Notes from my visit to a pool-accessory firm. It supplies a large maker of pool kits, which reopens the price every year and expects it to fall. Kit owners vacuum by hand and soon give up, so the customer wants a cordless robotic pool cleaner to pack with the kits. Volume is 60,000 a year. We need to aim at €50 ex works, with room for later cuts.

What it must do:
- Clean flat floors of up to 80 m² in a 90-minute run on one charge, unattended, carrying on by itself when it meets a wall.
- Keep leaves, and sand down to 0.2 mm. Hold 2 litres of debris, and be emptied and rinsed without tools.
- Sink when it is put in, and settle the right way up.
- Come out on the customer's pole hook, which has a 29 mm shank, and drain while it hangs. The lifting point must take 250 N, three times the flooded weight.

Where it works: chlorinated or salt water up to 35 °C and 2.5 m deep, with sand about, and in full sun between runs. Everything electrical must be sealed to IP68 at that depth.

What it must fit: a carton insert of 380 x 320 x 200 mm, and no more than 4 kg dry. The rating plate will read 10.8 V, 20 W. The customer already buys a 12.6 V, 1 A charger with a 5.5 x 2.1 mm plug, and owners must be able to charge without opening the cleaner.

On our side, we have presswork, die casting, plastics and rubber moulding, turning and milling, tube bending, extrusion, board assembly and final assembly. Regular suppliers cover castings, textiles, foam, springs, motors, cells, seals and fasteners.

---

## What 80 m² in 90 minutes asks

At 0.2 m/s the cleaner travels 0.2 x 5,400 = 1,080 m in a run. A suction slot 100 mm long then sweeps 108 m², which leaves about a quarter for overlap. Lanes laid at random would cover only 1 - e^(-108/80) = 74% of the floor. With a frontal area near 0.28 x 0.16 m and a drag coefficient of 0.8, that speed costs ½ x 1,000 x 0.8 x 0.045 x 0.2² = 0.7 N. Flat floors need little more push than this.

The heaviest load comes out of the water: 250 N on the lifting point. At 2.5 m the water presses on the sealed space with 25 kPa.

## One pump for suction and drive

The usual layout has a suction pump and one or two geared drive motors. That means two or three sealed shafts. A pump for each direction still needs two. At €50 I choose one motor and one shaft: the pump draws water through the floor and a filter, and its outlet jet pushes the cleaner on free wheels. To go back, the motor reverses and the jet leaves from the other end.

The impeller is 46 mm across with six straight radial vanes, so it pumps alike both ways. I expect 4 m³/h at 1,130 rpm. Each port is 57 x 29 mm less three 2 mm guide vanes, or about 1,480 mm². Thrust at a standstill is 1,000 x 0.00111² / 0.00148 = 0.8 N. At 0.2 m/s, carrying along the still water it takes in costs 1.11 x 0.2 = 0.2 N of that. The 0.6 N left is below the drag, so the cleaner runs at about 0.19 m/s.

## Shutting the idle outlet

With two open ducts the thrusts would cancel. Hinged flaps alone don't cure this, since the pump's pressure would open both. A solenoid valve would need another wire through the seal. Instead, a half drum, the diverter, turns on a 4 mm pin around the impeller. The swirl drags it through 177° to one side or the other of a single stop, where it covers the idle duct. I estimate at least 10 mN m of swirl torque against up to 8 of friction, which is a thin margin. Larger paddles must widen it. A flap at each outlet hangs shut by its own weight and keeps leaves out.

## Motor and cells

The impeller needs 0.056 N m. A brushed 555 motor gives 0.046 N m per ampere; at 1.5 A, less 0.25 A for bearings and seals, that is 0.0575 N m. It drives directly, with no reducer, and its own bearings carry the impeller. Copper loss is 1.5² x 3.5 = 8 W.

The pack gives 10.8 x 3.4 = 37 Wh from three 18650 cells, against 16 W of mean draw. Cells of 2.6 Ah would be cheaper, but their 28 Wh last 105 minutes to empty and only 89 if 15% is kept for parking, and a worn pack would fall further short. So I pay for the dearer ones, which are the same size. Six cells would give ample margin, but the price rules them out.

## One dry pod

Motor, pack and boards share one PC-ABS pod, so no cable crosses a moving joint or enters the water. Its lid closes on a 2.5 mm O-ring in a groove 1.9 mm deep, a squeeze of 24%, with eight screws outside the ring. Depth pressure pushes the joint shut. Two lip seals guard the shaft. A magnetic coupling would avoid them, but needs magnets and a second set of bearings. Once the lips wear, water can reach the cells, and their gas could burst the closed pod. Before release it needs a relief valve sized for a venting cell, which must stay shut at the 30 kPa of the leak test. This need is missed so far. How fast the chosen cell gives off gas and what pressure the pod stands have to be found first; the valve's bore and opening pressure follow from them, and a cell must then be made to vent in a pod.

The motor hangs under the lid on an aluminium spreader of about 2,800 mm². If all 8 W crossed the 3.5 mm lid there, the drop would be 8 x 0.0035 / (0.2 x 0.0028) = 50 K. A wall shields the cells from the motor's direct heat. In 35 °C water the spreader may reach 85 °C, and cells usually stand 60 °C, so the controller stops the motor when the pack's thermistor reads 60 °C. That could cut hot runs short, so a full 90 minutes in such water is still to be shown. The button and charging socket face down through a hole in the tray, so charging needs no opening.

## Sinking, rolling and changing lanes

The pod displaces about 0.7 litres. Four steel plates of 132 g lie low in the tray to offset it, under welded caps that keep water off the steel. I estimate 4 to 6 N of weight under water. Holes in the wheel wells and slots in the deck let air out.

Two 70 mm side wheels carry the cleaner, and a 40 mm caster runs at each end. Fixed wheels would retrace one line. Each caster's inner stop therefore stands 3° off straight, so the leading one steers to the left on a radius of 115 / tan 3° = 2.2 m. A circle of that size fits inside a large pool, so the controller reverses on a timer as well as at walls.

## Dirt, filter and draining

Water enters two slots of 100 x 18 mm under rubber check flaps, which keep the dirt in when the pump stops. A flat filter lies across the whole tray: a PP frame with 180 µm mesh. A bag would take less room but is harder to rinse. Brushes beside the slots stand 0.8 mm off the floor and carry no weight.

The grip sits 150 mm behind the middle and about 113 mm above the centre of mass, so the cleaner hangs atan(150/113) = 53° nose down. Filtered water then runs down a pipe in the nose to a 45 mm drain flap.

## Lifting through the latches

The hook pulls on the handle, the handle on the dome, and two side latches hold the tray. At 125 N per latch, each of its two 2.5 mm pins bears on a 5 mm lug with 62.5 / (2.5 x 5) = 5 MPa. A jerk straight up also pries the cover about its front rim, and puts 250 x (150 + 165) / 165 = 477 N on the two latches. Their tongues and ledges must be worked out for that. The handle has two ribs under its band. I estimate 22 MPa in it as it hangs, and 39 MPa if 250 N jerks it straight up.

## Moulding for 60,000 a year

This volume pays for moulds, so most of the made pieces are moulded, with 3 to 3.5 mm walls on the large shells and draft of 0.6° to 1° on most faces. ABS serves the shells, PC-ABS the loaded pieces and the pod, acetal the wheels, forks, outlet flaps and diverter, and silicone the valves. Ballast and spreader are stamped. Wheels and pivots run in water in plain bores, with no ball bearings. One diameter of thread-forming screw, 2.9 mm, holds the mouldings.

## Assembly and service

Seals, electrodes and motor go into the lid; boards and pack into the cup. The leads plug in from above while the lid is held over the cup, and the plugs all differ. The closed pod is leak-tested in a chamber, where the air round it is drawn down by 30 kPa. Volute base, impeller, diverter, volute, front nozzle, deck and rear nozzle build up on it. The handle is screwed to the dome first, and then the whole unit screws under the dome. The tray takes its running gear separately. The owner opens two latches, lifts the cover off and pulls the filter out.

## Check against the brief

- 80 m²: to be tested. The sweep has little to spare, and the thrust none. It needs longer slots or steered lanes.
- 90 minutes: to be tested. With 15% kept for parking, the pack lasts 10.8 x 3.4 x 0.85 / 16 = 1.95 hours, or 117 minutes, and 94 at 80% of capacity. The 94 hang on the 16 W, which must be measured. In 35 °C water the stop at 60 °C could end the run sooner.
- Carrying on at walls: to be tested, with the diverter's torque as the main risk.
- Leaves: to be tested; if they jam in the 18 mm slots, these must widen.
- Sand of 0.2 mm: the 180 µm mesh is fine enough; leakage round its rim is to be tested.
- 2 litres: about 2.2 by estimate, to be confirmed by filling.
- Emptying without tools: met, with two hand latches and two snap catches.
- Sinking upright: to be tested. Air trapped under the dome could cut the weight to 4 N.
- Hook: met, with nearly 50 mm between outlet hinge and grip for the 29 mm shank.
- Draining: to be tested; some water will stay in, and the customer must say how much may.
- 250 N: to be tested on handle and latches.
- IP68 at 2.5 m: to be tested. The shaft seals limit the pod's life.
- 35 °C water, chlorine, salt, sand and sun: to be tested, with the temperatures of motor and cells over 90 minutes and ageing of the plastics first. Plain ABS turns brittle in sun and chlorine attacks acetal, so resistant grades must be chosen.
- Size: met, 342 x 281 x 175 mm over bumpers, latches and handle, in an insert of 380 x 320 x 200 mm.
- Mass: to be confirmed by weighing, with a budget of 3.4 kg.
- 10.8 V, 20 W: 10.8 V is met by three cells of 3.6 V. On a full pack the draw would slightly pass 20 W by estimate, so the controller holds the running draw there; to be measured.
- Charger: met, through a 5.5 x 2.1 mm socket underneath; three cells charge to 3 x 4.2 = 12.6 V.
- Price: not costed. The single motor and shaft, three cells, direct drive and plain bearings serve it; the dearer cells count against it. A costed parts list must show whether €50 leaves room for cuts.

The deck's air slots and the holes over the side wheels stay open at work and let in a little unfiltered water. Their area is about 2% of the inlets'. They still need small check flaps.

The model below lacks the relief valve, the larger paddles and these check flaps.

design.py (build123d, millimetres) builds the pieces and their assembly, and ends with product, the parts list, where each made piece names the folder of its shop programs. Its other words: bodies: what moves as one, the first standing still; joins: how the copies of a body hold; joints: a tree, each at 0 in the pose drawn; after: joints that move first; holds_by: the pair that keeps a setting, or hand, or load; stops: copies that meet at the end of a range; followers: pushed along until they touch; rolls: how it runs on the floor; cables: drawn only; order: each copy with the way it comes from, and how far; show: about six seconds of the product at work; comes_out: pulls right out; along: threaded on before the wire is fixed; limbs: a latch, tab or flap that bends as part of its piece; yearly: how many are made in a year; spec: the ratings, loads, sizes and flows of such a product; drives: what moves each axis. Part 1 of 3:

FILE: design.py
"""Cordless jet-driven pool cleaner. The front pocket looks toward -x; the impeller turns about z."""
import math
from functools import cache
from itertools import accumulate

from build123d import *


WALL, SHELL = 3, 3.5  # most mouldings; the tray and the flanks of the dome
DRAFT, RIB_DRAFT = 1, 0.6
GAP = 0.3  # between mouldings that meet or run
BOSS, PILOT, CLEAR = 6.6, 2.3, 3.3  # for ST2.9 thread-forming screws
PRESS = 0.02  # of a pin in its cored hole; the knurl on its end bites 0.1 deeper
LAND_LENGTH = 5  # of a long cored bore, without draft
SIDES = (1, -1)

# Dome. Rows: z, reach to the front, reach to the rear, half width, fullness, widening to the rear in %, swell over the latches
SKIRT_Z, CREASE_Z = 57.5, 72
BAND = [(SKIRT_Z, 170.4, 170.4, 138.9, 4.2, 0, 0), (CREASE_Z, 170, 170, 138.5, 4.2, 0, 0)]
DOME = [BAND[1], (85, 159, 164, 129, 4.4, 0.5, 6.5), (98, 148, 157, 119.5, 4.7, 1, 10), (111, 137, 149, 111, 5, 2, 5), (124, 125, 141, 103, 5.2, 2.5, -1), (138, 112, 131, 94, 5.3, 3, -2),
        (151, 99, 120, 85, 5.3, 3, -2), (160, 87, 108, 76, 5.2, 3, -1.5), (164.5, 73, 94, 65, 5, 3, -1), (166.5, 57, 78, 50, 4.6, 3, 0), (167.5, 40, 61, 34, 4.3, 2, 0), (167.9, 22, 44, 17, 4, 2, 0)]
SWELL_LENGTH = 62
SLOPE = [(15, 177, 0), (32, 166, 1), (47, 156, 2), (62, 145, 3), (78, 134, 4), (95, 123, 4), (112, 114, 4), (131, 105, 4), (152, 96.5, 3), (176, 88, 2)]  # rear slope: x, z, fall 100 to the side
SLOPE_WALL = 3.6  # measured upright
SKIRT_INSIDE, RIM_LAND = (168.6, 137), 2.2  # the skirt clears the tray by 1 and more; the walls behind the latches locate the cover
RIM_RIBS = (40, 92)  # y of the ribs at the ends, x of those at the sides; they hold the filter down
ROOF_RIBS = (-50, -29, -8)

# Front pocket, on a window that leans back. Rows: height over the window, lower edge, upper edge, half width below, half width above, corner radius
WINDOW = Plane((-117, 0, 106), x_dir=(0, -1, 0), z_dir=(-0.79, 0, 0.61))
POCKET = [(0, 0, 69.5, 55, 53, 14), (6, -13, 75, 60.5, 57, 14.5), (13, -27, 82, 67, 61.5, 16), (22, -43, 91, 76, 67, 19)]
POCKET_EDGE, LAND = 5, 1.4

# Deck. The hump's rows: x, height, half width, share of its full height
DECK = [(35, 0), (35, 30), (36, 56), (42, 72), (60, 81), (83, 90), (102, 98), (118, 97), (131, 87), (139, 68), (142, 36), (143, 0)]
HUMP = [(28, 164.5, 84, 1), (38, 164.5, 72, 1), (48, 164, 62, 1), (58, 163, 55, 1), (68, 162, 52, 1), (76, 160, 52, 0.75), (84, 158, 53, 0.3), (96, 156, 54, 0), (150, 156, 54, 0)]
CHANNEL_HALF, CHANNEL_Z = 46.3, 109
DECK_SCREWS = [(x, s * y, z) for x, y, z in ((47, 60, 146), (78, 68, 118)) for s in SIDES]  # feet of its bosses
VENT_X, VENT_SLOTS, VENT_PITCH, VENT_SINK = 40.5, 9, 4.4, 1
HOOD_X, HOOD_RISE = 61, 0.8  # the band round the rear outlet
LAP, LAP_T = 2, 2  # a flange under the edge of the window shuts the seam off from the suction
AIR_NOTCH = 10  # through that flange and the rim over it

# Handle. Stations from a foot to the middle of the grip: front edge, rear edge, lift off the dome, depth of the lips under its edges
HANDLE = [((26, 67.5, 162.5), (2, 69, 161.5), 0, 0), ((32, 72.5, 161), (-1, 75.5, 158), 0, 0), ((36, 76, 158.5), (9, 82.5, 150), 0, 0), ((40, 78, 156.5), (23, 89.5, 140.5), 0, 0), ((44, 79, 155.5), (39, 96, 131), 0, 0),
          ((50, 80, 155.5), (55, 98, 130), 0.2, 0), ((62, 80, 157), (73, 95.5, 136), 0.5, 0), ((80, 79, 159.5), (94, 91.5, 143), 0.6, 0), ((98, 77, 161.5), (116, 86.5, 150), 0.8, 0), ((115, 74, 163.5), (135, 81.5, 157.5), 1, 0.5),
          ((127, 67.5, 166), (150, 72.5, 164), 1, 1.5), ((133, 57, 168), (159, 57, 168), 1, 2.2), ((135.5, 40, 169), (163, 39, 169.5), 1, 2.4), ((136, 20, 169.5), (164, 20, 170), 1, 2.4), ((136, 0, 169.5), (164, 0, 170), 1, 2.4)]
HANDLE_SCREWS = [(x, s * y, z) for x, y, z in ((20, 81, 140), (49, 89, 131)) for s in SIDES]  # feet of its bosses
HANDLE_CROWN = {2: 0.5, 3: 1, 4: 1.4, 5: 0.9}  # added at these stations, where the dome hollows the foot
FOOT_RIM = [(29, 67.4), (12, 68.3), (3, 68.8), (-1, 70.3), (-2.5, 73.6), (-0.8, 77.7), (4, 81.6), (14, 87), (26, 92.9), (37, 97.6), (46, 99.5), (58, 99.8)]  # the dome's bevelled rim round each foot, in plan
FOOT_RIM_HEIGHT, FOOT_BEVEL = 1, 16
HANDLE_WEB = 2.2
KEELS, KEEL_T = {0.3: (4, 7, 7.5, 6.5, 6, 6, 7, 9, 9), 0.78: (4, 5, 5.5, 5.5, 6, 8, 11, 12, 12)}, 3.4  # ribs under arms and grip. Place across the band: depths at the last stations

# Latch, about its hinge. Corners: x, z, radius
LATCH_Y, LATCH_Z, LATCH_OPEN = 136.2, 53, 189  # open, it hangs against the tray's wall
LATCH = [(52, -3.6, 20), (64.3, 3, 5), (64.3, 16, 14), (43, 44, 10)]
LATCH_PANEL = [(50, 3, 6), (53, 12, 7), (42, 22, 14)]
LATCH_BACK, LATCH_INNER, LATCH_FACE, LATCH_SKIRT_Z = -5.2, 1.4, 3.6, 6
FINGER_HALF, FINGER_LIP = 35, (18, 1.6)  # the slot behind its top edge; half length and reach of the lip in it
LUG_X, LUG_WIDTH, LUG_R, LUG_NOTCH, LATCH_PIN = 32, 5, 3.2, 4.5, 2.5
LEDGE_Z, LEDGE_HALF = 78, 27
BEAD, BEAD_ANGLE, BARB_LENGTH = 1, 50, 4  # about 16 N at the lip
TONGUE_HALF, TONGUE_PLAY, FINGER_T, FINGER_LENGTH, FINGER_REACH = 6, 0.4, 2.1, 19.5, 5  # the hook, and the spring finger on each side of it
RECESS_HALF, RECESS_Y, RECESS_FLARE = 67.5, 127.6, 50  # its ends run out at that angle

# Bumpers
BUMPER_HALF, BUMPER_Z, BUMPER_X = 54, (40, 64), 171
GROOVES, GROOVE_PITCH = 18, 5.1
PEGS_Y, PEG_Z, PEG = (-36, 0, 36), 53, 4

# Tray
BOTTOM_Z, RIM_Z = 12, 66
FLOOR_Z = BOTTOM_Z + SHELL
TRAY = [(BOTTOM_Z, 146, 146, 115.5, 4.3), (13.2, 152.5, 152.5, 121.5, 4.3), (17, 158.5, 158.5, 126.3, 4.3), (25, 162.3, 162.3, 129.5, 4.3), (38, 164.7, 164.7, 132, 4.3), (52, 166.3, 166.3, 133.9, 4.2), (RIM_Z, 167.3, 167.3, 135.4, 4.2)]
PIP, SPRUE_PAD = 1.5, (43, 38)  # under the floor, where the sprue is cut off
COLLAR_R, COLLAR_LIP_R = 50.7, 44  # 1.3 clear of the pod
COLLAR_SEAL_D, COLLAR_SEAL_T, COLLAR_SQUEEZE = 100, 3, 1  # soft foam between the collar's lip and the pod's foot
WHEEL_D, WHEEL_WIDTH, WHEEL_HUB, WHEEL_Y, AXLE = 70, 10, 18, 110, 5
WHEEL_INSET = 3  # of the rim from the middle of its hub, well under the tray
WELL_R, WELL_Y = 38, (95.2, 125)
CASTER_X, CASTER_D, CASTER_WIDTH, CASTER_HUB, TRAIL, CASTER_PIN = 125, 40, 12, 14, 10, 4
CASTER_WELL, CASTER_ROOF, SOCKET_Z = (93, 139, -22, 22), 45.5, 58
WELL_VENT, WELL_VENTS = 3, [(0, WHEEL_Y, WHEEL_D / 2 + WELL_R), (CASTER_WELL[0] + 7, 0, CASTER_ROOF)]  # a hole in the roof of each well lets its air out as the cleaner floods
STEM, STOP_PIN, STOP_R, SWIVEL = 7, 4, 13, 25
# The side wheels carry the cleaner, and the jet tips it onto the leading caster. That one trails onto its inner stop, which stands off straight,
# and steers to the left whichever way the cleaner runs, so that no lane retraces the last. The other drops to the floor and swings to its outer stop.
CASTER_SET, CASTER_FLOAT, CASTER_DROP = 3, 0.6, 1.5
INLET, INLET_Z, INLET_WALL = (58, 76, -50, 50), 30, 2.5
INLET_HINGE_X, INLET_OPEN, INLET_FLAP_T = 77.3, 70, 1.6
STRIP_X, STRIP_T, STRIP_SCREWS, STRIP_COLLAR = 83, 2.4, (-42, 0, 42), (5.4, 1.3)
BRUSH_X, BRUSH_HALF, TUFTS, TUFT_PITCH, TUFT_Z = 52, 78, 29, 5, 0.8  # behind the leading inlet, where they hold the dirt under its suction
BALLAST, BALLAST_Y, BALLAST_R = (86, 32, 6.35), 73, 5  # two plates under each welded cap offset the air in the pod: under water the cleaner weighs 4 to 6 N
BALLAST_HOLE, BALLAST_PITCH, CAP_T, CAP_GROOVE = 7.2, 50, 2, 0.8
CAP_ROOM, CAP_PIP, CAP_PIPS = 0.8, 0.8, (70, 20)  # over the plates, for the scatter of their thickness; tip and pitches of four pips that melt down onto thick ones
BALLAST_PLAN = (-BALLAST[0] / 2, BALLAST[0] / 2, -BALLAST[1] / 2, BALLAST[1] / 2, BALLAST_R)
# On its hook the cleaner hangs nose down. The water leaves through the filter, and runs down a pipe in the nose to a flap; the pipe at the tail serves when it is set down
DOWNPIPE, DRAIN_AT, DRAIN_D, STUD = (97, 175, 25.3, 75, 5), (120, 51), 45, 4
FILTER_T, FILTER_RIB, MESH_T = 3, 12, 0.5
CLICK_Y, CLICK_WIDTH, CLICK_Z, CLICK_X, CLICK_BEND = 18, 7, 57.5, 163.2, 6  # the filter's catches, behind the bumpers
FLOOR_RIBS = [(59.9, 62.1, 60, 130), (78, 168, 98.9, 101.1)]
END_RIBS, SIDE_RIBS = (-28, -46, -74), (82, 100, 118)
MESH_LESS, MESH_SIDE, MESH_HOLE = 8, 121, 2 * COLLAR_R + 12
WELL_AT_RIM = (27.3, 92.7)  # half length and inner face of a wheel well; the mesh wipes it, so that no dirt passes by

# Outlets: the flap hangs from a hinge and leans out at its foot
MOUTH_X = 68
HINGE_X, HINGE_Z, FLAP_LEAN, FLAP_OPEN = 82.5, 155.8, 13, 70
FLAP = [(36.5, -40, 10), (40.5, -0.3, 4)]  # corners: y, z, radius
FLAP_BACK, FLAP_T, FLAP_NOTCH = -3.4, 2, 3.3
KNUCKLE_Y, KNUCKLE_WIDTH, KNUCKLE_R, FLAP_PIN, FLAP_PIN_LENGTH = 19.5, 8.8, 2.7, 2, 16
NOZZLE_RIM, NOZZLE_SEAT = [(40, 111.5, 12), (44.5, 156.8, 7)], [(33.5, 118, 8), (37, 152.3, 4)]
PLATE_T, EAR_T = 2.4, 2.4
PORT_Z = (120.5, 149.5)  # behind the flap
GUIDES, GUIDE_PITCH, GUIDE_T = 3, 15, 2  # upright vanes in the port straighten the jet
LIP_NOTCH = (7, 3, 1.1)  # in the middle of the funnel's lower lip: width, length, depth; a tab of that width stands on the upper one

# Pump: a drum that runs out on a tangent to each outlet. The swirl drags a half drum round to its stop, where it shuts the idle duct
BASE_Z, BASE_LIP, VOLUTE_Z, ROOF_Z = 115, 9, 118, 150.3
DRUM_R, DUCT_HALF, CUTWATER_X = 55, 29, 48
DIVERTER_GAP, DIVERTER_T, DIVERTER_SWING, PADDLE_R, DIVERTER_SPOKE = 0.7, 2.4, 177, 48, 9
DIVERTER_Z, PIVOT, PIVOT_LENGTH, PIVOT_PLAY, PIVOT_GRIP = 147.4, 4, 14, 0.15, 5  # underside of its roof; the pin that it turns on
PIVOT_Z, DIVERTER_CAP = ROOF_Z + PIVOT_GRIP - PIVOT_LENGTH, 14  # foot of the pin and of the hub; the disc that the hub hangs from
VOLUTE_BASE = [(MOUTH_X, 0, 0), (MOUTH_X, 57, 3), (85, 60, 4), (85, 76, 6), (41, 101, 10), (-56, 92, 8), (-MOUTH_X, 60, 6), (-MOUTH_X, 0, 0)]
NOZZLE_SCREWS = [(a * 60, b * 42) for a in SIDES for b in SIDES]
VOLUTE_SCREW = (0, 70)
PUMP_BOSSES = {(x, s * y): depth for x, y, depth in ((34, 94, 14), (-50, 86, 22)) for s in SIDES}  # in the dome, and how deep each is cored
PUMP_SCREWS = list(PUMP_BOSSES)
POD_POSTS = [(a * 33, b * 33) for a in SIDES for b in SIDES]
INTAKE_D, IMPELLER_D, VANES, IMPELLER_Z = 44, 46, 6, (119, 136)  # 4 m3/h and 0.9 N of thrust at 1130 rpm and 0.056 N m, which is 16 W from the pack; 4.3 m3/h at 20 W
EYE_R, EYE_RISE = 19, 6  # from that radius inward the vanes' lower edges rise from the intake
HUB_Z, SHOULDER_Z, SHAFT_END = 121, IMPELLER_Z[1], (2.5, 3.9)  # the nut's washer seats on the shaft's shoulder, flush with the hub, and can't drive the hub down

# Sealed pod
POD_Z, POD_FLOOR, LID_Z, LID_T = 20, 23, 100, 3.5
POD_R, POD_FLANGE_R, POD_FLANGE_T, LID_SCREW_R, LID_SCREWS = 46.5, 64, 4, 59.5, 8
ORING, CORD, GROOVE = 103, 2.5, (3.3, 1.9)
HEAD_RING, HEAD_SEAT = (3, 1), (5.4, 0.8)  # O-ring under the head of each screw that passes the wall, and its seat
LID_KEY = 3  # a peg that lets the lid go on one way only
MOTOR_D, MOTOR_LENGTH, MOTOR_PILOT, MOTOR_HOLES, SHAFT, SHAFT_FLAT = 36, 57, 13, 25, 3.175, 2.7  # face of a 555 motor
SPREADER, SPREADER_R, SPREADER_HOLE = (48, 62, 1.52), 6, MOTOR_PILOT + 0.2  # aluminium, bedded in thermal paste: it leads the motor's 8 W through the lid to the water
MOTOR_Z, MOTOR_SCREWS = LID_Z - SPREADER[2], [(s * MOTOR_HOLES / 2, 0) for s in SIDES]
SEAL_D, SEAL_T, SEAL_Z, SEAL_OVER = 10, 4, 106.5, 0.2  # bore 10 H8 to ISO 6194; the seal's rubber case comes that much larger
PACK, PACK_X = (18.6, 55.4, 69), 31.7  # three 18650 cells side by side
PAD, PAD_R, PAD_T = (14, 46), 6, 6
PACK_Z = (POD_FLOOR + LID_Z - PACK[2]) / 2
BOARD, BOARD_R, BOARD_X, BOARD_Z, PCB_T = (65, 68), 1.5, -33, 62, 1.6
JST = {"XH": (2.5, 2.45, 6.1, 2.3, 9.2), "PH": (2, 1.95, 4.8, 1.35, 6.25)}  # side entry: pitch, body beyond the end pins, height, length behind and before the pins
PLUGS = {"J1": ("XH", 3, 10.5), "J2": ("XH", 2, -1), "J3": ("XH", 4, -21.5), "J4": ("PH", 3, 22.5), "J5": ("PH", 2, -10)}  # no two alike: series, poles, place along the row
PLUG_ROW, PLUG_PROUD = 13, 2.5  # the row of their pins on the board; they go in from above
WIRE_SLOT = (-27.9, 2.6)  # at each edge of the board, to keep the leads from the floor out of the motor's way
BUTTON_Y, BUTTON_BOARD, BUTTON_BOARD_R, BUTTON_BOARD_Z, BUTTON_SCREW_X, BUTTON_PADS_X = 30, (-23, 17, -10, 10), 4, 28.5, 13, -20
JACK_Y, JACK_FLANGE, JACK_FLAT, JACK_RING, JACK_SEAT = -30, 13, 3.5, (8, 1.5), (11.8, 1.15)
CAP_COLLAR, CHARGE_CAP_T = (17, 4.5), 1.6  # bore and depth
TETHER, STRAP_BEND, TETHER_SPIGOT = (-25, 16), (-11, 27), 5.4  # from the middle of the cap: the screw, and the top of the strap's loop
TETHER_Z = POD_Z - CAP_COLLAR[1] - CHARGE_CAP_T
PROBES = [(s * 10, -38) for s in SIDES]  # on the lid, where no air is trapped: wet once the pump's intake is
DESICCANT_AT = (6, 0)


# ---- Outlines and drafted bodies

def both(corners):
    """Corners of one half, followed by their mirror images."""
    return [*corners, *((-u, *rest) for u, *rest in corners[::-1] if u)]


def outline(corners, grow=0, plane=Plane.XY):
    """Straight sides with round corners (u, v, radius), counter-clockwise, moved out by grow."""
    points, edges, ends = [Vector(u, v) for u, v, _ in corners], [], []
    for k, point in enumerate(points):
        a, b = (point - points[k - 1]).normalized(), (points[(k + 1) % len(points)] - point).normalized()
        turn = math.atan2(a.cross(b).Z, a.dot(b))
        out = Vector((a + b).Y, -(a + b).X).normalized()
        point = point + out * (grow / math.cos(turn / 2))
        radius = max(corners[k][2] + math.copysign(1, turn) * grow, 0.2) if corners[k][2] else 0
        reach = radius * abs(math.tan(turn / 2))
        ends.append((point - a * reach, point - out * math.copysign(radius, turn) * (1 / math.cos(turn / 2) - 1), point + b * reach))
    for k, (start, middle, end) in enumerate(ends):
        if corners[k][2]:
            edges.append(Edge.make_three_point_arc(start, middle, end))
        edges.append(Edge.make_line(end, ends[(k + 1) % len(ends)][0]))
    return plane * Wire(edges)


def box(x0, x1, y0, y1, radius=0):
    (x0, x1), (y0, y1) = sorted((x0, x1)), sorted((y0, y1))
    return [(x0, y0, radius), (x1, y0, radius), (x1, y1, radius), (x0, y1, radius)]


def drafted(corners, start, end, draft=DRAFT, grow=0, plane=Plane.XY):
    """An outline drawn from start to end along the plane's normal, narrowing as it goes."""
    if not draft:
        return Solid.extrude(Face(outline(corners, grow, plane.offset(start))), plane.z_dir * (end - start))
    loss = abs(end - start) * math.tan(math.radians(draft))
    return Solid.make_loft([outline(corners, grow, plane.offset(start)), outline(corners, grow - loss, plane.offset(end))], ruled=True)


def post(d, start, end, draft=RIB_DRAFT):
    """A round boss or hole along z, d across at its end and wider toward its start."""
    plane, height = Plane((0, 0, start), x_dir=(1, 0, 0), z_dir=(0, 0, end - start)), abs(end - start)
    return Solid.make_cone(d / 2 + height * math.tan(math.radians(draft)), d / 2, height, plane) if draft else Solid.make_cylinder(d / 2, height, plane)


def rod(d, start, end):
    way = Vector(end) - Vector(start)
    return Solid.make_cylinder(d / 2, way.length, Plane(start, z_dir=way))


def profile(*points):
    """A half section (r, z) to be revolved about z."""
    return Face(Wire.make_polygon([(r, 0, z) for r, z in points]))


def pilot(mouth, bottom):
    """A cored pilot hole with a lead-in."""
    lead = math.copysign(0.5, bottom - mouth)
    return Solid.revolve(profile((0, mouth), (PILOT / 2 + 0.4, mouth), (PILOT / 2 + 0.04, mouth + lead), (PILOT / 2 + 0.04 - lean(abs(bottom - mouth), RIB_DRAFT), bottom), (0, bottom)), 360, Axis.Z)


def waisted(d, low, high):
    """Half section of a cored bore: straight in the middle, drafted toward both ends, with a lead-in at each."""
    r, run = d / 2, (high - low - LAND_LENGTH) / 2
    end = [(0, 0), (r + 0.35, 0), (r + lean(run - 0.3, RIB_DRAFT), 0.3), (r, run)]
    return profile(*((u, low + v) for u, v in end), *((u, high - v) for u, v in end[::-1]))


def lean(height, draft=DRAFT):
    return height * math.tan(math.radians(draft))


SIDE_VIEW = Plane((0, 0, 0), x_dir=(-1, 0, 0), z_dir=(0, 1, 0))  # u = -x, v = z, normal +y
TWICE = [Rot(0, 0, 0), Rot(0, 0, 180)]


# ---- Flowing bodies

def between(rows, key):
    """The row at key, on smooth curves through the rows that never overshoot them."""
    k = min(sum(row[0] <= key for row in rows[1:]), len(rows) - 2)
    rate = lambda i, n: (rows[i + 1][n] - rows[i][n]) / (rows[i + 1][0] - rows[i][0])

    def slope(i, n):
        p, q = rate(max(i - 1, 0), n), rate(min(i, len(rows) - 2), n)
        return 2 * p * q / (p + q) if p * q > 0 else 0

    step = rows[k + 1][0] - rows[k][0]
    t = (key - rows[k][0]) / step
    return [(1 - t) ** 2 * ((1 + 2 * t) * rows[k][n] + t * step * slope(k, n)) + t * t * ((3 - 2 * t) * rows[k + 1][n] + (t - 1) * step * slope(k + 1, n)) for n in range(1, len(rows[0]))]


def even(rows, count):
    """As many rows, at even steps along the profile."""
    run = [0, *accumulate(math.dist((a[0], (a[1] + a[3]) / 2), (b[0], (b[1] + b[3]) / 2)) for a, b in zip(rows, rows[1:]))]
    keyed = [(s, *row) for s, row in zip(run, rows)]
    return [between(keyed, run[-1] * k / (count - 1)) for k in range(count)]


def inset(rows, roof=WALL):
    """The rows of a shell's inner face."""
    out = []
    for k, (z, front, rear, side, *rest) in enumerate(rows):
        a, b = rows[max(k - 1, 0)], rows[min(k + 1, len(rows) - 1)]
        tilt = math.atan2((a[1] + a[3] - b[1] - b[3]) / 2, b[0] - a[0])
        step = SHELL * math.cos(tilt)
        out.append((z - roof * math.sin(tilt), front - step, rear - step, side - step, *rest))
    return out


def ring(points):
    return Wire([Edge.make_spline(points, periodic=True, parameters=list(range(len(points) + 1)))])


def plan_points(z, front, rear, side, full, widening=0, swell=0, count=64):
    """A level outline between an ellipse (full = 2) and a rectangle."""
    points = []
    for k in range(count):
        c, s = math.cos(2 * math.pi * k / count), math.sin(2 * math.pi * k / count)
        r = (abs(c) ** full + abs(s) ** full) ** (-1 / full)
        x = (rear - front) / 2 + (rear + front) / 2 * r * c
        points.append((x, r * s * (side + widening * x / 100 + swell * math.exp(-(x / SWELL_LENGTH) ** 4)), z))
    return points


def body(rows):
    return Solid.make_loft([ring(plan_points(*row)) for row in rows])


def rim_row(z, less):
    return (z, *(size - less for size in TRAY[-1][1:4]), TRAY[-1][4])


def shut(curve, z):
    """A curve across y, closed by three lines to the height z."""
    a, b = curve @ 0, curve @ 1
    return Wire([curve, *Wire.make_polygon([b, (b.X, b.Y, z), (a.X, a.Y, z), a], close=False).edges()])


def slope_z(x, y):
    z, fall = between(SLOPE, x)
    return z - fall * (y / 100) ** 2


def over_slope(down=0):
    return Solid.make_loft([shut(Edge.make_spline([(x, y, slope_z(x, y) - down) for y in (-145, 0, 145)]), 200) for x in range(15, 177, 7)])


def deck_z(x, y, wall=0):
    """The deck's face, the rear slope with the hump blended into it, or the face one wall under it."""
    x += 0.4 * wall
    top, half, share = between(HUMP, x)
    base = slope_z(x, y) - GAP
    return base + (top - 3 * (y / half) ** 2 - base) * share / (1 + abs(y / (half - 0.7 * wall)) ** 14) - wall


def under_deck(wall):
    sections = []
    for x in range(30, 147, 4):
        half = between(HUMP, x)[1]
        across = [half * k for k in (0.25, 0.5, 0.66, 0.76, 0.84, 0.9, 0.95, 1, 1.05, 1.1, 1.16, 1.24)]
        across += [across[-1] + (112 - across[-1]) * k for k in (0.15, 0.36, 0.65, 1)]
        points = [(x, y, deck_z(x, y, wall)) for y in (*(-y for y in across[::-1]), 0, *across)]
        sections.append(shut(Edge.make_spline(points, parameters=list(range(len(points)))), 80 - wall))
    return Solid.make_loft(sections)


def deck_prism(less=0):
    """The window for the deck, which narrows upward."""
    points = [*DECK, *((x, -y) for x, y in DECK[-2:0:-1])]
    return Solid.make_loft([ring([(89 + (x - 89) * (1 - (less + d) / 54), y * (1 - (less + d) / 98), z) for x, y in points]) for z, d in ((86, -0.6), (176, 0.6))], ruled=True)


def shield(low, high, half_low, half_high, radius):
    """A smooth trapezium with round corners, in two halves."""
    a, b = (half_low + half_high) / 2, (high - low) / 2
    quarter = [((a - radius) * t, b) for t in (0, 0.55, 0.88)] + [(a - radius + radius * math.sin(t), b - radius + radius * math.cos(t)) for t in (0.25, 0.8, 1.32)] + [(a, (b - radius) * t) for t in (0.85, 0.5)]
    half = [(u * (1 + (half_high - half_low) / (2 * a) * v / b), v + low + b) for u, v in (*quarter, (a, 0), *((u, -v) for u, v in quarter[::-1]))]
    steps = [0, 18, 29, 35.5, 41, 46.5, 52, 59, 69, 79, 86, 91.5, 97, 102.5, 109, 120, 138]
    return Wire([Edge.make_spline([(s * u, v, 0) for u, v in half[::-s]], [(s * a / 42, 0, 0), (-s * a / 42, 0, 0)], parameters=steps, scale=False) for s in SIDES])


def pocket_section(height, low, high, half_low, half_high, radius, grow=0):
    return WINDOW.offset(height) * shield(low - 2.2 * grow, high + grow, half_low + 1.4 * grow, half_high + 1.2 * grow, radius + grow)


@cache
def dome_skin():
    with BuildPart() as skin:
        add(body(even(DOME, 30)))
        add(body(BAND))
        add(over_slope(), mode=Mode.SUBTRACT)
    return skin.part


# ---- Cover

def latch_notch():
    """The flanks of the notch for a latch: the skin overhangs them, so they open downward."""
    corners = [(41, 50, 0), (65.6, 50, 0), (65.2, LATCH_Z + 16.5, 14), (41, LATCH_Z + 50, 0)]
    flanks = [drafted(c, 120, 150, 0, plane=SIDE_VIEW) for c in (corners, [(-u, v, r) for u, v, r in corners[::-1]])]
    wall = drafted(box(-80, 80, LATCH_Y + LATCH_BACK - 0.9, 160), 49, 110, RIB_DRAFT)
    slot = [(129.3, 50, 0), (134.6, 50, 0), (134.3, 72, 0), (130.8, 80, 0), (129.7, 80, 0)]  # cores out the corner behind the skin
    slots = [drafted(slot, s * 50, s * 70, 0, plane=Plane.YZ) & drafted(box(s * 53, s * 65.5, 120, 150), 50, 90, RIB_DRAFT) for s in SIDES]
    return [*(flank & wall for flank in flanks), *slots]


def under_ledge():
    """Under the ledge too, the wall's draft opens downward."""
    return drafted(box(-LEDGE_HALF - 1, LEDGE_HALF + 1, LATCH_Y + LATCH_BACK - 1.1, LATCH_Y + 4), 50, LEDGE_Z - WALL, RIB_DRAFT)


def bumper_notch(grow=0):
    return drafted(both([(BUMPER_HALF + 13, 53, 0), (BUMPER_HALF + 3, BUMPER_Z[1] + 1.5, 5)]), 163, 180, 0, grow, Plane.YZ)


def handle_webs(thickness, down):
    """In each foot of the handle, a web from boss to boss."""
    webs = []
    for (x0, y0, z0), (x1, y1, z1) in zip(HANDLE_SCREWS[:2], HANDLE_SCREWS[2:]):
        length = math.hypot(x1 - x0, y1 - y0)
        side = [(-length - 1, z1 - down, 0), (4 - length, z1 - down, 0), (-4, z0 - down, 0), (1, z0 - down, 0), (1, 172, 0), (-length - 1, 172, 0)]
        web = drafted(box(0, length, -thickness / 2, thickness / 2), 170, z1 - 3, RIB_DRAFT, lean(170 - z1, RIB_DRAFT)) & drafted(side, -8, 8, 0, plane=SIDE_VIEW)
        webs.append(Pos(x0, y0) * Rot(0, 0, math.degrees(math.atan2(y1 - y0, x1 - x0))) * web)
    return webs


def foot_rim(count=40):
    """A low wedge along the edge of the handle's foot. Its base and both its ends are sunk into the dome's skin."""
    on_skin = lambda x, y, *_: dome_skin().find_intersection_points(Axis((x, y, 200), (0, 0, -1)))[0]
    path, sections = Edge.make_spline([on_skin(*point)[0] for point in FOOT_RIM]), []
    for k in range(count + 1):
        at, up = on_skin(*path @ (k / count))
        out, height = up.cross(path % (k / count)).normalized(), FOOT_RIM_HEIGHT - 1.3 * max(1 - min(k, count - k) / 4, 0) ** 2
        sections.append(Wire.make_polygon([at + out * u + up * (height - w) for u, w in ((-0.3, 2.6), (0.7, 0), (1.3, 0), (1.3 + lean(2.6, 90 - FOOT_BEVEL), 2.6))]))
    return Solid.make_loft(sections)


def make_dome():
    inner = inset(even(DOME, 30))
    wall_y, seat = LATCH_Y + LATCH_BACK - 0.4, RIM_Z + FILTER_T
    bead = [(LATCH_Y + 0.85, LEDGE_Z, 0), (LATCH_Y + 0.8, LEDGE_Z + BEAD - 0.5, 0), (LATCH_Y + 0.2, LEDGE_Z + BEAD, 0), (LATCH_Y - 0.35, LEDGE_Z + BEAD, 0), (LATCH_Y - 0.35 - lean(BEAD, 90 - BEAD_ANGLE), LEDGE_Z, 0)]
    with BuildPart() as room:
        add(body(inner))
        add(body([(z, SKIRT_INSIDE[0] - less, SKIRT_INSIDE[0] - less, SKIRT_INSIDE[1] - less, *inner[0][4:]) for z, less in ((SKIRT_Z - 1, 0), (inner[0][0], 0.3))]))
        add(over_slope(SLOPE_WALL), mode=Mode.SUBTRACT)
        add(drafted(box(-175, 175, -145, 145), seat, seat + 12, 0) - body([rim_row(seat - 1, RIM_LAND), rim_row(seat + 13, RIM_LAND + 0.3)]), mode=Mode.SUBTRACT)  # a land on the filter's rim shuts the skirt off from the suction
        add(Solid.make_loft([pocket_section(row[0] - (LAND if row is POCKET[0] else 0), *row[1:], WALL if row is not POCKET[0] else 1.7) for row in POCKET]), mode=Mode.SUBTRACT)
        with Locations(*TWICE):
            add(drafted(box(-RECESS_HALF, RECESS_HALF, RECESS_Y - 0.2, 150), 110, SKIRT_Z - 2, RIB_DRAFT), mode=Mode.SUBTRACT)  # wall behind the latch
            for s in SIDES:
                add(drafted(box(159, 175, s * RIM_RIBS[0] - 1, s * RIM_RIBS[0] + 1), 100, seat, RIB_DRAFT), mode=Mode.SUBTRACT)
                add(drafted(box(s * RIM_RIBS[1] - 1, s * RIM_RIBS[1] + 1, 125, 142), 100, seat, RIB_DRAFT), mode=Mode.SUBTRACT)
        add([drafted(box(x - 1.3, x + 1.3, s * 67, s * 115), 168, VOLUTE_Z + 2, RIB_DRAFT) for x in ROOF_RIBS for s in SIDES], mode=Mode.SUBTRACT)
        with Locations(*PUMP_SCREWS):
            add(post(BOSS, 160, VOLUTE_Z), mode=Mode.SUBTRACT)
        for x, y, z in HANDLE_SCREWS:
            with Locations((x, y)):
                add(post(BOSS + 4.6, 170, z - WALL), mode=Mode.SUBTRACT)
        add(handle_webs(HANDLE_WEB + 4.4, 1.4), mode=Mode.SUBTRACT)
    with BuildPart() as dome:
        add(dome_skin())
        add(Solid.make_loft([pocket_section(*row) for row in POCKET]), mode=Mode.SUBTRACT)
        fillet([e for e in dome.edges(Select.LAST) if e.length > 150 and e.bounding_box().min.X < -130 and e.bounding_box().max.X < 0], POCKET_EDGE)
        rim = foot_rim()
        add([rim, rim.mirror(Plane.XZ)])
        add(room.part, mode=Mode.SUBTRACT)
        extrude(Face(pocket_section(*POCKET[0])), 4, dir=(0, 0, -1), mode=Mode.SUBTRACT)
        add(deck_prism(), mode=Mode.SUBTRACT)
        with Locations(*TWICE):
            add(bumper_notch(), mode=Mode.SUBTRACT)
            add(drafted(box(-42, 42, wall_y - 0.6, 160), 112, 50, RIB_DRAFT), mode=Mode.SUBTRACT)
            add(latch_notch(), mode=Mode.SUBTRACT)
            add(under_ledge(), mode=Mode.SUBTRACT)
            # the ledge that the latch hooks over, with a bead under each finger and four gussets
            add(drafted([(wall_y - 1, LEDGE_Z - WALL, 0), (LATCH_Y + 0.9, LEDGE_Z - WALL, 0), (LATCH_Y + 0.85, LEDGE_Z, 0), (wall_y - 1, LEDGE_Z, 0)], -LEDGE_HALF, LEDGE_HALF, 0, plane=Plane.YZ))
            add([drafted(bead, s * (TONGUE_HALF + FINGER_LENGTH - BARB_LENGTH - 1.5), s * LEDGE_HALF, 0, plane=Plane.YZ) for s in SIDES])
            gusset = drafted([(wall_y - 1.5, LEDGE_Z - 13, 0), (LATCH_Y - 0.5, LEDGE_Z - WALL, 0), (wall_y - 1.5, LEDGE_Z - WALL, 0)], -LEDGE_HALF, LEDGE_HALF, 0, plane=Plane.YZ)
            add([gusset & drafted(box(x - 1, x + 1, RECESS_Y, 140), LEDGE_Z - WALL, LEDGE_Z - 14) for x in (-22, -5, 5, 22)])
        add([Pos(*at) * pilot(VOLUTE_Z, VOLUTE_Z + depth) for at, depth in PUMP_BOSSES.items()], mode=Mode.SUBTRACT)
        for x, y, z in HANDLE_SCREWS:
            with Locations((x, y)):
                add([post(BOSS + 0.5, 170, z), post(CLEAR, z, z - WALL, 0)], mode=Mode.SUBTRACT)
        add(handle_webs(HANDLE_WEB + 2 * GAP, -0.6), mode=Mode.SUBTRACT)
    return dome.part


def handle_stations():
    """From foot to foot: front edge, the ways across and out of the band, its width, lift, lip and crown."""
    half = [(Vector(a), Vector(b), *rest, HANDLE_CROWN.get(k, 0)) for k, (a, b, *rest) in enumerate(HANDLE)]
    rows = half + [(Vector(a.X, -a.Y, a.Z), Vector(b.X, -b.Y, b.Z), *rest) for a, b, *rest in half[-2::-1]]
    middles = [(a + b) / 2 for a, b, *_ in rows]
    for k, (front, rear, *rest) in enumerate(rows):
        along, way = (rear - front).normalized(), middles[min(k + 1, len(rows) - 1)] - middles[max(k - 1, 0)]
        yield front, along, way.cross(along).normalized(), (rear - front).length, *rest


def handle_section(front, along, out, width, lift, lip, crown):
    """A crowned band between its two edges; at the grip, lips under them make it a channel."""
    mirrored = lambda half: [*half, *((width - u, w) for u, w in half[-2::-1])]
    upper = mirrored([(0, 0.9), (0.8, 3.2 - 0.4 * lift + 0.3 * crown), (4.2, 4.5 - 0.5 * lift + 0.8 * crown), (width / 2, 5 - 0.4 * lift + crown)])
    lower = mirrored([(0, 0.9), (0.7, 0.7 * lift - 0.9 - 0.6 * lip), (2.2, 0.8 * lift - 1.1 - lip), (4.4, 0.9 * lift - 1.1 - 0.1 * lip), (8, 1.2 * lift - 1.1), (width / 2, 1.4 * lift - 1.1)])[::-1]
    curve = lambda points, ways, steps: Edge.make_spline([front + along * u + out * w for u, w in points], ways, parameters=steps, scale=False)
    return Wire([curve(upper, [out, -out], [0, 2.3, 6.2, 16, 25.8, 29.7, 32]), curve(lower, [-out * 0.7, out * 0.7], [0, 2.2, 4.2, 7, 10.6, 17, 23.4, 27, 29.8, 31.8, 34])])


def keel(share, depths):
    """A round-edged rib that hangs under the band, from arm to arm."""
    sections, r = [], KEEL_T / 2 - 0.45
    for (front, along, out, width, *_), depth in zip(list(handle_stations())[len(HANDLE) - len(depths):], [*depths, *depths[-2::-1]]):
        root, level = front + along * (width * share) + out * 2.2, Vector(along.X, along.Y).normalized()
        a, b = (root + along * (s * KEEL_T / 2 / along.dot(level)) for s in SIDES)
        c, d = (root + level * (s * r) - Vector(0, 0, depth - r) for s in SIDES)
        sections.append(Wire([Edge.make_line(b, a), Edge.make_line(a, c), Edge.make_three_point_arc(c, root - Vector(0, 0, depth), d), Edge.make_line(d, b)]))
    return Solid.make_loft(sections)


def make_handle():
    with BuildPart() as bosses:
        for x, y, z in HANDLE_SCREWS:
            with Locations((x, y)):
                add(post(BOSS, 170, z))
        add(handle_webs(HANDLE_WEB, -1))
        add(dome_skin().moved(Location((0, 0, 2.5))), mode=Mode.INTERSECT)
    with BuildPart() as handle:
        add(Solid.make_loft([handle_section(*station) for station in handle_stations()]))
        add([keel(share, depths) for share, depths in KEELS.items()])
        add(dome_skin().moved(Location((0, 0, GAP))), mode=Mode.SUBTRACT)
        add(bosses.part)
        for x, y, z in HANDLE_SCREWS:
            with Locations((x, y)):
                add(pilot(z, z + 14), mode=Mode.SUBTRACT)
    return handle.part


def channel(wall=0):
    """The way of the rear jet over the deck."""
    section = lambda x, half, z, radius: outline([(-half, 0, radius), (half, 0, radius), (half + lean(70, 1.5), 70, 0), (-half - lean(70, 1.5), 70, 0)], wall, Plane((x, 0, z), (0, 1, 0), (1, 0, lean(1, 0.7))))
    return Solid.make_loft([section(MOUTH_X, CHANNEL_HALF, CHANNEL_Z, 3), section(150, 66, CHANNEL_Z - 5, 22)], ruled=True)


def air_notch():
    """The way of the air from under the dome's crown to the vent slots."""
    top = deck_z(VENT_X, 0, WALL) + GAP
    return drafted(box(DECK[0][0] - 2 * LAP, VENT_X - 1, -AIR_NOTCH / 2, AIR_NOTCH / 2), top - 2 * WALL, top, 5)


def make_deck():
    vent_z, vent_half = deck_z(VENT_X, 0), VENT_SLOTS * VENT_PITCH / 2 + 2
    with BuildPart() as room:
        add(under_deck(WALL))
        add(deck_prism(GAP + 2.2), mode=Mode.INTERSECT)
        add(drafted(box(25, 155, -110, 110), 84, 175, 0) - over_slope(SLOPE_WALL + LAP_T))
        add(channel(SHELL), mode=Mode.SUBTRACT)
        add([Pos(x, y) * post(BOSS, 170, z) for x, y, z in DECK_SCREWS], mode=Mode.SUBTRACT)
    with BuildPart() as deck:
        add(under_deck(0))
        add(under_deck(-HOOD_RISE) & drafted(box(HOOD_X, MOUTH_X, -66, 66), 135, 170, 3, 1))
        add(deck_prism(GAP), mode=Mode.INTERSECT)
        add(deck_prism(-LAP) - over_slope(SLOPE_WALL + 0.05))
        add(room.part, mode=Mode.SUBTRACT)
        add(channel(), mode=Mode.SUBTRACT)
        add(air_notch(), mode=Mode.SUBTRACT)
        add(drafted(box(VENT_X - 3, VENT_X + 3, -vent_half, vent_half, 2), vent_z + 1, vent_z - VENT_SINK, 10), mode=Mode.SUBTRACT)
        with GridLocations(0, VENT_PITCH, 1, VENT_SLOTS):  # air leaves here as the cleaner floods
            add(drafted(box(VENT_X - 2, VENT_X + 2, -1, 1, 0.6), vent_z + 1, vent_z - 5), mode=Mode.SUBTRACT)
        add([Pos(x, y) * pilot(z, deck_z(x, y) - 4.4) for x, y, z in DECK_SCREWS], mode=Mode.SUBTRACT)
    return deck.part


# ---- Outlets

FLAP_PLACE = Pos(HINGE_X, 0, HINGE_Z) * Rot(0, -FLAP_LEAN, 0)
SEAT = Plane(FLAP_PLACE * Pos(FLAP_BACK, 0, 0) * Plane.YZ.location)
LIP = Plane(TWICE[1] * WINDOW.offset(-LAND - 0.1).location)  # the front nozzle's, before it is turned round


@cache
def spout():
    """What both nozzles have on their plate: rim, seat and two knuckles, whose noses stop the flap."""
    root = MOUTH_X + PLATE_T
    swing = math.radians(FLAP_LEAN + FLAP_OPEN)
    nose = (FLAP_BACK + FLAP_T) * math.sin(swing) - FLAP_NOTCH * math.cos(swing)
    knuckle = [(-HINGE_X - 3.8, HINGE_Z + nose, 0), (-HINGE_X - 1.6, HINGE_Z + nose, 0), (-HINGE_X - 0.6, HINGE_Z - 2.2, 0), (1 - root, HINGE_Z - 2.2, 0), (1 - root, HINGE_Z + KNUCKLE_R, 0), (-HINGE_X - 3.8, HINGE_Z + KNUCKLE_R, 1.5)]
    with BuildPart() as part:
        add(drafted(both(NOZZLE_RIM), root - 1, 92, RIB_DRAFT, plane=Plane.YZ))
        add(drafted(both(NOZZLE_RIM), 92, root, RIB_DRAFT, -1.9, Plane.YZ), mode=Mode.SUBTRACT)
        add(drafted(both(NOZZLE_SEAT), root - 1, 92, RIB_DRAFT, plane=Plane.YZ))
        split(bisect_by=SEAT, keep=Keep.BOTTOM)
        for s in SIDES:
            arm = drafted(box(s * (KNUCKLE_Y - KNUCKLE_WIDTH / 2), s * (KNUCKLE_Y + KNUCKLE_WIDTH / 2), HINGE_Z - 2.2, HINGE_Z + KNUCKLE_R), root - 1, HINGE_X + 5, RIB_DRAFT, plane=Plane.YZ)
            add(arm & drafted(knuckle, -30, 30, 0, plane=SIDE_VIEW))
        add(rod(FLAP_PIN + GAP, (HINGE_X, -30, HINGE_Z), (HINGE_X, 30, HINGE_Z)), mode=Mode.SUBTRACT)
    return part.part


def port():
    """The hollow of the flap's seat and the nozzle's bore in its floor, less the guide vanes, which end short of the flap."""
    with BuildPart() as guides:
        with GridLocations(0, GUIDE_PITCH, 1, GUIDES):
            add(drafted(box(-GUIDE_T / 2, GUIDE_T / 2, VOLUTE_Z, ROOF_Z + 2), MOUTH_X - 1, 92, RIB_DRAFT, plane=Plane.YZ))
        split(bisect_by=SEAT.offset(-1), keep=Keep.BOTTOM)
    with BuildPart() as hollow:
        add([drafted(both(NOZZLE_SEAT), MOUTH_X + PLATE_T, 93, -RIB_DRAFT, -2, Plane.YZ), drafted(box(0.5 - DUCT_HALF, DUCT_HALF - 0.5, *PORT_Z, 2), MOUTH_X - 0.1, MOUTH_X + PLATE_T + 0.1, -DRAFT, plane=Plane.YZ)])
        add(guides.part, mode=Mode.SUBTRACT)
    return hollow.part


def ears(root):
    """Two ribbed forks that slide under the volute's base, where its screws clamp them."""
    x, y = NOZZLE_SCREWS[0]
    with BuildPart() as part:
        for s in SIDES:
            add(drafted(box(s * (y - 4), s * (y + 4), BASE_Z - EAR_T, BASE_Z - 0.05), root, x - 8, RIB_DRAFT, lean(root - x, RIB_DRAFT), Plane.YZ))
            add(drafted(box(s * (y - 7.2), s * (y - 3.1), CHANNEL_Z + 0.6, BASE_Z - 0.05), root, x - 8, RIB_DRAFT, lean(root - x, RIB_DRAFT), Plane.YZ))
            add(drafted([(x - 9, s * y - CLEAR / 2 - 0.2, 0), (x + CLEAR / 2, s * y - CLEAR / 2, 1.6), (x + CLEAR / 2, s * y + CLEAR / 2, 1.6), (x - 9, s * y + CLEAR / 2 + 0.2, 0)], BASE_Z - 4, BASE_Z + 1, 0), mode=Mode.SUBTRACT)
    return part.part


def make_rear_nozzle():
    half = CHANNEL_HALF - 0.1
    with BuildPart() as nozzle:
        add(drafted(both([(half, CHANNEL_Z + 0.1, 3), (half + 1.3, 162.3, 15)]), MOUTH_X, MOUTH_X + PLATE_T, 12, plane=Plane.YZ))
        add(spout())
        add(ears(MOUTH_X))
        add(port(), mode=Mode.SUBTRACT)
    return nozzle.part


def make_front_nozzle():
    """A nozzle with the black funnel that lines the pocket. It is drawn like the rear one, blowing toward +x."""
    _, low, high, half_low, half_high, radius = POCKET[0]
    window = lambda grow: outline(both([(half_low + grow, low - 1.3 * grow, radius + grow), (half_high + grow, high + 0.5 * grow, radius + 2 * grow)]), 0, LIP)
    throat = lambda x, grow: outline(both([(43 + grow, CHANNEL_Z - grow, 10 + grow), (47 + grow, 158.9 + 0.6 * grow, 10 + 2 * grow)]), 0, Plane.YZ.offset(x))
    (key, length, depth), sill, head = LIP_NOTCH, LIP.from_local_coords((0, low, 0)), LIP.from_local_coords((0, high, 0))
    with BuildPart() as nozzle:
        add(Solid.make_loft([throat(MOUTH_X, 1.9), window(2.4)], ruled=True))
        add(ears(MOUTH_X + 16))
        add(Solid.make_loft([throat(MOUTH_X + PLATE_T, 0), window(0)], ruled=True), mode=Mode.SUBTRACT)
        add(drafted(box(-key / 2, key / 2, sill.Z - depth, sill.Z + 2), sill.X + 4, sill.X - length, 3, plane=Plane.YZ), mode=Mode.SUBTRACT)
        add(drafted(box(-key / 2, key / 2, head.Z - 1.4 * depth, head.Z + 0.1), MOUTH_X + 1, head.X - 0.2, 3, plane=Plane.YZ))
        add(spout())
        add(port(), mode=Mode.SUBTRACT)
    return nozzle.part

def make_outlet_flap():
    """About its hinge, hanging down, with its outer face toward +x."""
    face, notch = FLAP_BACK + FLAP_T, KNUCKLE_WIDTH / 2 + GAP
    lug = [(-2.3, -2.3, 2.2), (-FLAP_BACK, -3.2, 0), (-FLAP_BACK, FLAP[1][1], 0), (1, 2.3, 2), (-2.3, 2.3, 2.2)]
    with BuildPart() as flap:
        add(drafted(both(FLAP), FLAP_BACK, face, 3, plane=Plane.YZ))
        fillet(flap.faces().sort_by(Axis.X)[-1].edges(), 0.8)
        add(drafted(both([(28, -37.5, 5), (32, -4, 2.5)]), face, face + 0.7, 65, plane=Plane.YZ))  # raised panel
        add(drafted(box(-14, 14, -3, -0.6, 1), face - 0.5, face + 1.6, 10, plane=Plane.YZ))  # bead along the top
        for s in SIDES:
            add(drafted(lug, s * (KNUCKLE_Y - FLAP_PIN_LENGTH / 2), s * (KNUCKLE_Y + FLAP_PIN_LENGTH / 2), 0, plane=SIDE_VIEW))
            add(drafted(box(s * KNUCKLE_Y - notch, s * KNUCKLE_Y + notch, -FLAP_NOTCH, 5), -5, 5, 0, plane=Plane.YZ), mode=Mode.SUBTRACT)
            add(rod(FLAP_PIN - PRESS, (0, s * (KNUCKLE_Y - FLAP_PIN_LENGTH / 2), 0), (0, s * 30, 0)), mode=Mode.SUBTRACT)
    return flap.part


# ---- Pump

def volute_plan():
    """Under the roof. Toward +y the drum runs out to each mouth; toward -y it ends in a cutwater at the straight wall of each duct."""
    apex = lambda x: DRUM_R / math.sin(math.atan2(DUCT_HALF, x) + math.acos(DRUM_R / math.hypot(x, DUCT_HALF)))  # where the drum's tangents from x and -x meet
    end = MOUTH_X + 1
    return both([(0, -apex(CUTWATER_X), DRUM_R), (CUTWATER_X, -DUCT_HALF, 4), (end, -DUCT_HALF, 0), (end, DUCT_HALF, 0), (0, apex(end), DRUM_R)])


def make_volute():
    top = ROOF_Z + PIVOT_GRIP
    flanks = [Rot(0, 0, s * DIVERTER_SWING / 2) * drafted(box(s * (DRUM_R - 3.4), s * (DRUM_R + 2), 0.02, 6), ROOF_Z, VOLUTE_Z, RIB_DRAFT) for s in SIDES]
    with BuildPart() as room:
        add([drafted(volute_plan(), ROOF_Z, VOLUTE_Z, -RIB_DRAFT), post(PIVOT - PRESS, ROOF_Z, top, 0)])
        add(flanks[0] & flanks[1], mode=Mode.SUBTRACT)  # one rib stops the diverter both ways
    with BuildPart() as volute:
        add([drafted(volute_plan(), ROOF_Z + WALL, VOLUTE_Z, -RIB_DRAFT, WALL), post(PIVOT + 4.6, ROOF_Z + WALL, top)])
        with Locations(*NOZZLE_SCREWS, VOLUTE_SCREW):
            add(post(BOSS, VOLUTE_Z, VOLUTE_Z + 12.5))
        for x, y in (*NOZZLE_SCREWS, VOLUTE_SCREW):  # ribs tie the bosses to the wall
            add(drafted(box(x - 1.1, x + 1.1, 0, y), VOLUTE_Z, VOLUTE_Z + 10, RIB_DRAFT))
        add(room.part, mode=Mode.SUBTRACT)
        add(drafted(box(-MOUTH_X, MOUTH_X, -90, 90), VOLUTE_Z, top, 0), mode=Mode.INTERSECT)
        with Locations(*NOZZLE_SCREWS, VOLUTE_SCREW):
            add(pilot(VOLUTE_Z, VOLUTE_Z + 10.8), mode=Mode.SUBTRACT)
    return volute.part


def diverter_half():
    """The side of the axis that the diverter fills; its face leans like the stops'."""
    return drafted(box(-MOUTH_X, MOUTH_X, -MOUTH_X, 0), ROOF_Z, VOLUTE_Z, -RIB_DRAFT)


def make_diverter():
    """Half a drum toward -y. The paddle inside each edge takes the push of the swirl, and passes over the pod's screws. The hub hangs low, so that the pressure on the wall has little leverage."""
    r, foot, top, hub_top = DRUM_R - DIVERTER_GAP, VOLUTE_Z + 0.2, DIVERTER_Z + DIVERTER_T, ROOF_Z - 0.2
    with BuildPart() as room:
        add(post(2 * (r - DIVERTER_T), foot, DIVERTER_Z))
        add([drafted(box(s * PADDLE_R, s * DRUM_R, -2.8, 5), DIVERTER_Z, foot + 3.5, RIB_DRAFT) for s in SIDES], mode=Mode.SUBTRACT)
    with BuildPart() as diverter:
        add(post(2 * r, foot, top))
        add(room.part, mode=Mode.SUBTRACT)
        add(diverter_half(), mode=Mode.INTERSECT)
        add([post(DIVERTER_CAP, DIVERTER_Z, hub_top), post(PIVOT + 4.4, DIVERTER_Z, PIVOT_Z)])
        revolve(waisted(PIVOT + PIVOT_PLAY, PIVOT_Z, hub_top), Axis.Z, mode=Mode.SUBTRACT)
        with BuildSketch(Plane.XY.offset(DIVERTER_Z)) as windows:  # they even the pressure on its roof
            Circle(r - 2 * DIVERTER_T)
            Circle(DIVERTER_CAP, mode=Mode.SUBTRACT)
            with PolarLocations(0, 3):
                Rectangle(2 * DRUM_R, DIVERTER_SPOKE, mode=Mode.SUBTRACT)
            fillet(windows.vertices(), 2)
        extrude(amount=DIVERTER_T, mode=Mode.SUBTRACT)
    return diverter.part


def make_volute_base():
    corners = [*VOLUTE_BASE[1:-1], *((x, -y, r) for x, y, r in VOLUTE_BASE[-2:0:-1])]
    r, lip_z = INTAKE_D / 2, BASE_Z - BASE_LIP
    with BuildPart() as intake:  # a bell mouth with three spokes
        revolve(profile((6.4, BASE_Z), (r + 2, BASE_Z), (r + 0.6, BASE_Z + 0.7), (r + 0.05, BASE_Z + 2), (r, VOLUTE_Z), (6.5, VOLUTE_Z)), Axis.Z)
        with PolarLocations(0, 3, 30):
            add(drafted(box(5, r + 3, -0.9, 0.9), VOLUTE_Z, BASE_Z), mode=Mode.SUBTRACT)
    with BuildPart() as base:
        add(drafted(corners, VOLUTE_Z, lip_z))
        add(drafted(corners, lip_z, BASE_Z, grow=-1.9), mode=Mode.SUBTRACT)  # leaves a stiffening lip
        add(drafted(box(-80, 80, -52, 52), lip_z - 1, BASE_Z, 3), mode=Mode.SUBTRACT)
        with Locations(*POD_POSTS):  # sockets for the pod's posts
            add(post(BOSS + 3.8, BASE_Z, BASE_Z - 2))
            add(post(BOSS + GAP, BASE_Z - 2, BASE_Z, 5), mode=Mode.SUBTRACT)
        for s in SIDES:
            add(drafted(box(-48, 48, s * 49, s * 51), BASE_Z, BASE_Z - 4))
            add(drafted(box(-80, 90, s * 77, s * 79), BASE_Z, lip_z) & drafted(corners, BASE_Z, lip_z, grow=-0.9))
            add([drafted(box(x - 1, x + 1, s * 50, s * 92), BASE_Z, BASE_Z - 4) for x in (-40, -12, 16)])
        with Locations(*[(s * 55, -DUCT_HALF - lean(ROOF_Z - VOLUTE_Z, RIB_DRAFT) - WALL / 2) for s in SIDES]):  # pips astride the straight wall of each duct locate the volute
            for s in SIDES:
                add(drafted(box(-3, 3, s * (WALL / 2 + 0.2), s * (WALL / 2 + 1.8)), VOLUTE_Z, VOLUTE_Z + 1.5, 10))
        for x, y, z in DECK_SCREWS:
            with Locations((x, y)):
                if z > VOLUTE_Z:  # a hollow tower up to the deck's boss
                    add(post(BOSS + 4.4, VOLUTE_Z, z))
                    add(post(BOSS, BASE_Z - 4, z - WALL), mode=Mode.SUBTRACT)
                add(post(CLEAR, z, z - WALL, 0), mode=Mode.SUBTRACT)
        add(intake.part, mode=Mode.SUBTRACT)
        with BuildSketch(Plane.XY.offset(BASE_Z)):
            Circle(4)
            with Locations(*POD_POSTS, *NOZZLE_SCREWS, VOLUTE_SCREW, *PUMP_SCREWS):
                Circle(CLEAR / 2)
        extrude(amount=WALL, mode=Mode.SUBTRACT)
    return base.part


def make_impeller():
    """Straight radial vanes under a disc: it pumps alike both ways."""
    low, top = IMPELLER_Z
    vane = [(-30, low, 0), (-EYE_R, low, 0), (-3, low + EYE_RISE, 0), (-3, top, 0), (-30, top, 0)]
    run, x = (top - HUB_Z - LAND_LENGTH) / 2, SHAFT_FLAT - SHAFT / 2
    flat = [(-x - lean(run, RIB_DRAFT), HUB_Z, 0), (3, HUB_Z, 0), (3, top, 0), (-x - lean(run, RIB_DRAFT), top, 0), (-x, top - run, 0), (-x, HUB_Z + run, 0)]
    with BuildPart() as impeller:
        add(post(IMPELLER_D, top, top - 2))
        add(post(7.6, top - 2, HUB_Z))
        with PolarLocations(0, VANES):
            add(drafted(box(2, IMPELLER_D / 2 - 0.2, -1.1, 1.1), top - 2, low - 1, RIB_DRAFT) & drafted(vane, -2, 2, 0, plane=SIDE_VIEW))
        add(Solid.revolve(waisted(SHAFT + 0.01, HUB_Z, top), 360, Axis.Z) & drafted(flat, -3, 3, 0, plane=SIDE_VIEW), mode=Mode.SUBTRACT)  # D bore, snug on the shaft and its flat
    return impeller.part


# ---- Sealed pod

def make_pod_cup():
    wall_r = lambda z, more=0: POD_R + more + lean(z - POD_FLOOR)
    groove_r, flange_z = (ORING + CORD) / 2, LID_Z - POD_FLANGE_T
    foot, cap_z = FLOOR_Z + COLLAR_SEAL_T - COLLAR_SQUEEZE, POD_Z - CAP_COLLAR[1]
    with BuildPart() as room:
        revolve(profile((0, POD_FLOOR), (POD_R - 1, POD_FLOOR), (wall_r(POD_FLOOR + 1), POD_FLOOR + 1), (wall_r(LID_Z - 0.6), LID_Z - 0.6), (wall_r(LID_Z, 0.5), LID_Z), (0, LID_Z)), Axis.Z)
        for s in SIDES:  # the main board stands on two steps between four ribs
            add(drafted(box(-50, BOARD_X + 0.1, s * 12 - 1.1, s * 12 + 1.1), POD_FLOOR, 72, RIB_DRAFT), mode=Mode.SUBTRACT)
            add(drafted(box(-34, BOARD_X + 4, s * 12 - 1.1, s * 12 + 1.1), POD_FLOOR, BOARD_Z - BOARD[1] / 2, RIB_DRAFT), mode=Mode.SUBTRACT)
            add(drafted(box(BOARD_X + PCB_T - 0.1, WIRE_SLOT[0] - WIRE_SLOT[1] / 2, s * 29.5, s * 42), POD_FLOOR, 72, RIB_DRAFT), mode=Mode.SUBTRACT)
            add(drafted(box(WIRE_SLOT[0] + WIRE_SLOT[1] / 2, WIRE_SLOT[0] + WIRE_SLOT[1] / 2 + 2.2, s * 29.5, s * 44), POD_FLOOR, 72, RIB_DRAFT), mode=Mode.SUBTRACT)
            add(drafted(box(PACK_X - 1.1, PACK_X + 1.1, s * (PACK[1] / 2 + 0.1), s * 42), POD_FLOOR, 66, RIB_DRAFT), mode=Mode.SUBTRACT)  # the pack's cradle
        add(drafted(box(PACK_X + PACK[0] / 2 + 0.1, 50, -1.1, 1.1), POD_FLOOR, 66, RIB_DRAFT), mode=Mode.SUBTRACT)
        add(drafted(box(PACK_X - PACK[0] / 2 - 2.7, PACK_X - PACK[0] / 2, -48, 48), POD_FLOOR, 86, RIB_DRAFT), mode=Mode.SUBTRACT)  # a wall between the motor and the cells
        with Locations(*[(s * BUTTON_SCREW_X, BUTTON_Y) for s in SIDES]):
            add(post(6, POD_FLOOR, BUTTON_BOARD_Z), mode=Mode.SUBTRACT)
    with BuildPart() as cup:
        revolve(profile((0, POD_Z), (POD_R - 1.4, POD_Z), (POD_R - 1.2, foot), (POD_R + 0.8, foot), (POD_R + 1, POD_Z), (wall_r(POD_Z + 1.5, WALL), POD_Z + 1.5), (wall_r(flange_z, WALL), flange_z),
                        (POD_FLANGE_R - 0.1, flange_z), (POD_FLANGE_R, LID_Z), (0, LID_Z)), Axis.Z)
        with PolarLocations(LID_SCREW_R, LID_SCREWS, 22.5):
            add(post(CLEAR, flange_z, LID_Z, 0), mode=Mode.SUBTRACT)
        with Locations((0, LID_SCREW_R)):
            add(post(LID_KEY + GAP, flange_z, LID_Z, 0), mode=Mode.SUBTRACT)
        add(room.part, mode=Mode.SUBTRACT)
        revolve(profile(*[(groove_r + a * GROOVE[0] / 2, LID_Z - b * GROOVE[1]) for a, b in ((-1, 0), (-1, 1), (1, 1), (1, 0))]), Axis.Z, mode=Mode.SUBTRACT)
        with Locations((0, JACK_Y)):  # collar for the cap, seat for the socket's O-ring, and its hole with a flat
            add(post(CAP_COLLAR[0] + 3.5, POD_Z, cap_z))
            add([post(CAP_COLLAR[0], cap_z, POD_Z), post(JACK_SEAT[0], POD_Z, POD_Z + JACK_SEAT[1])], mode=Mode.SUBTRACT)
            add(post(8.2, POD_Z, POD_FLOOR, 0) & drafted(box(-5, JACK_FLAT + 0.1, -5, 5), POD_Z, POD_FLOOR, 0), mode=Mode.SUBTRACT)
            with Locations(TETHER):  # a blind boss; the strap's ring lies round its spigot
                add([post(TETHER_SPIGOT + 2, POD_Z, cap_z), post(TETHER_SPIGOT, cap_z, TETHER_Z)])
                add(pilot(TETHER_Z, POD_Z + 1), mode=Mode.SUBTRACT)
        with Locations((0, BUTTON_Y)):
            add(post(12.4, POD_Z, POD_FLOOR, 0), mode=Mode.SUBTRACT)
        with Locations(*[(s * BUTTON_SCREW_X, BUTTON_Y) for s in SIDES]):
            add(post(6, POD_Z, POD_Z - 2.2))
            add(pilot(BUTTON_BOARD_Z, POD_Z), mode=Mode.SUBTRACT)
    return cup.part
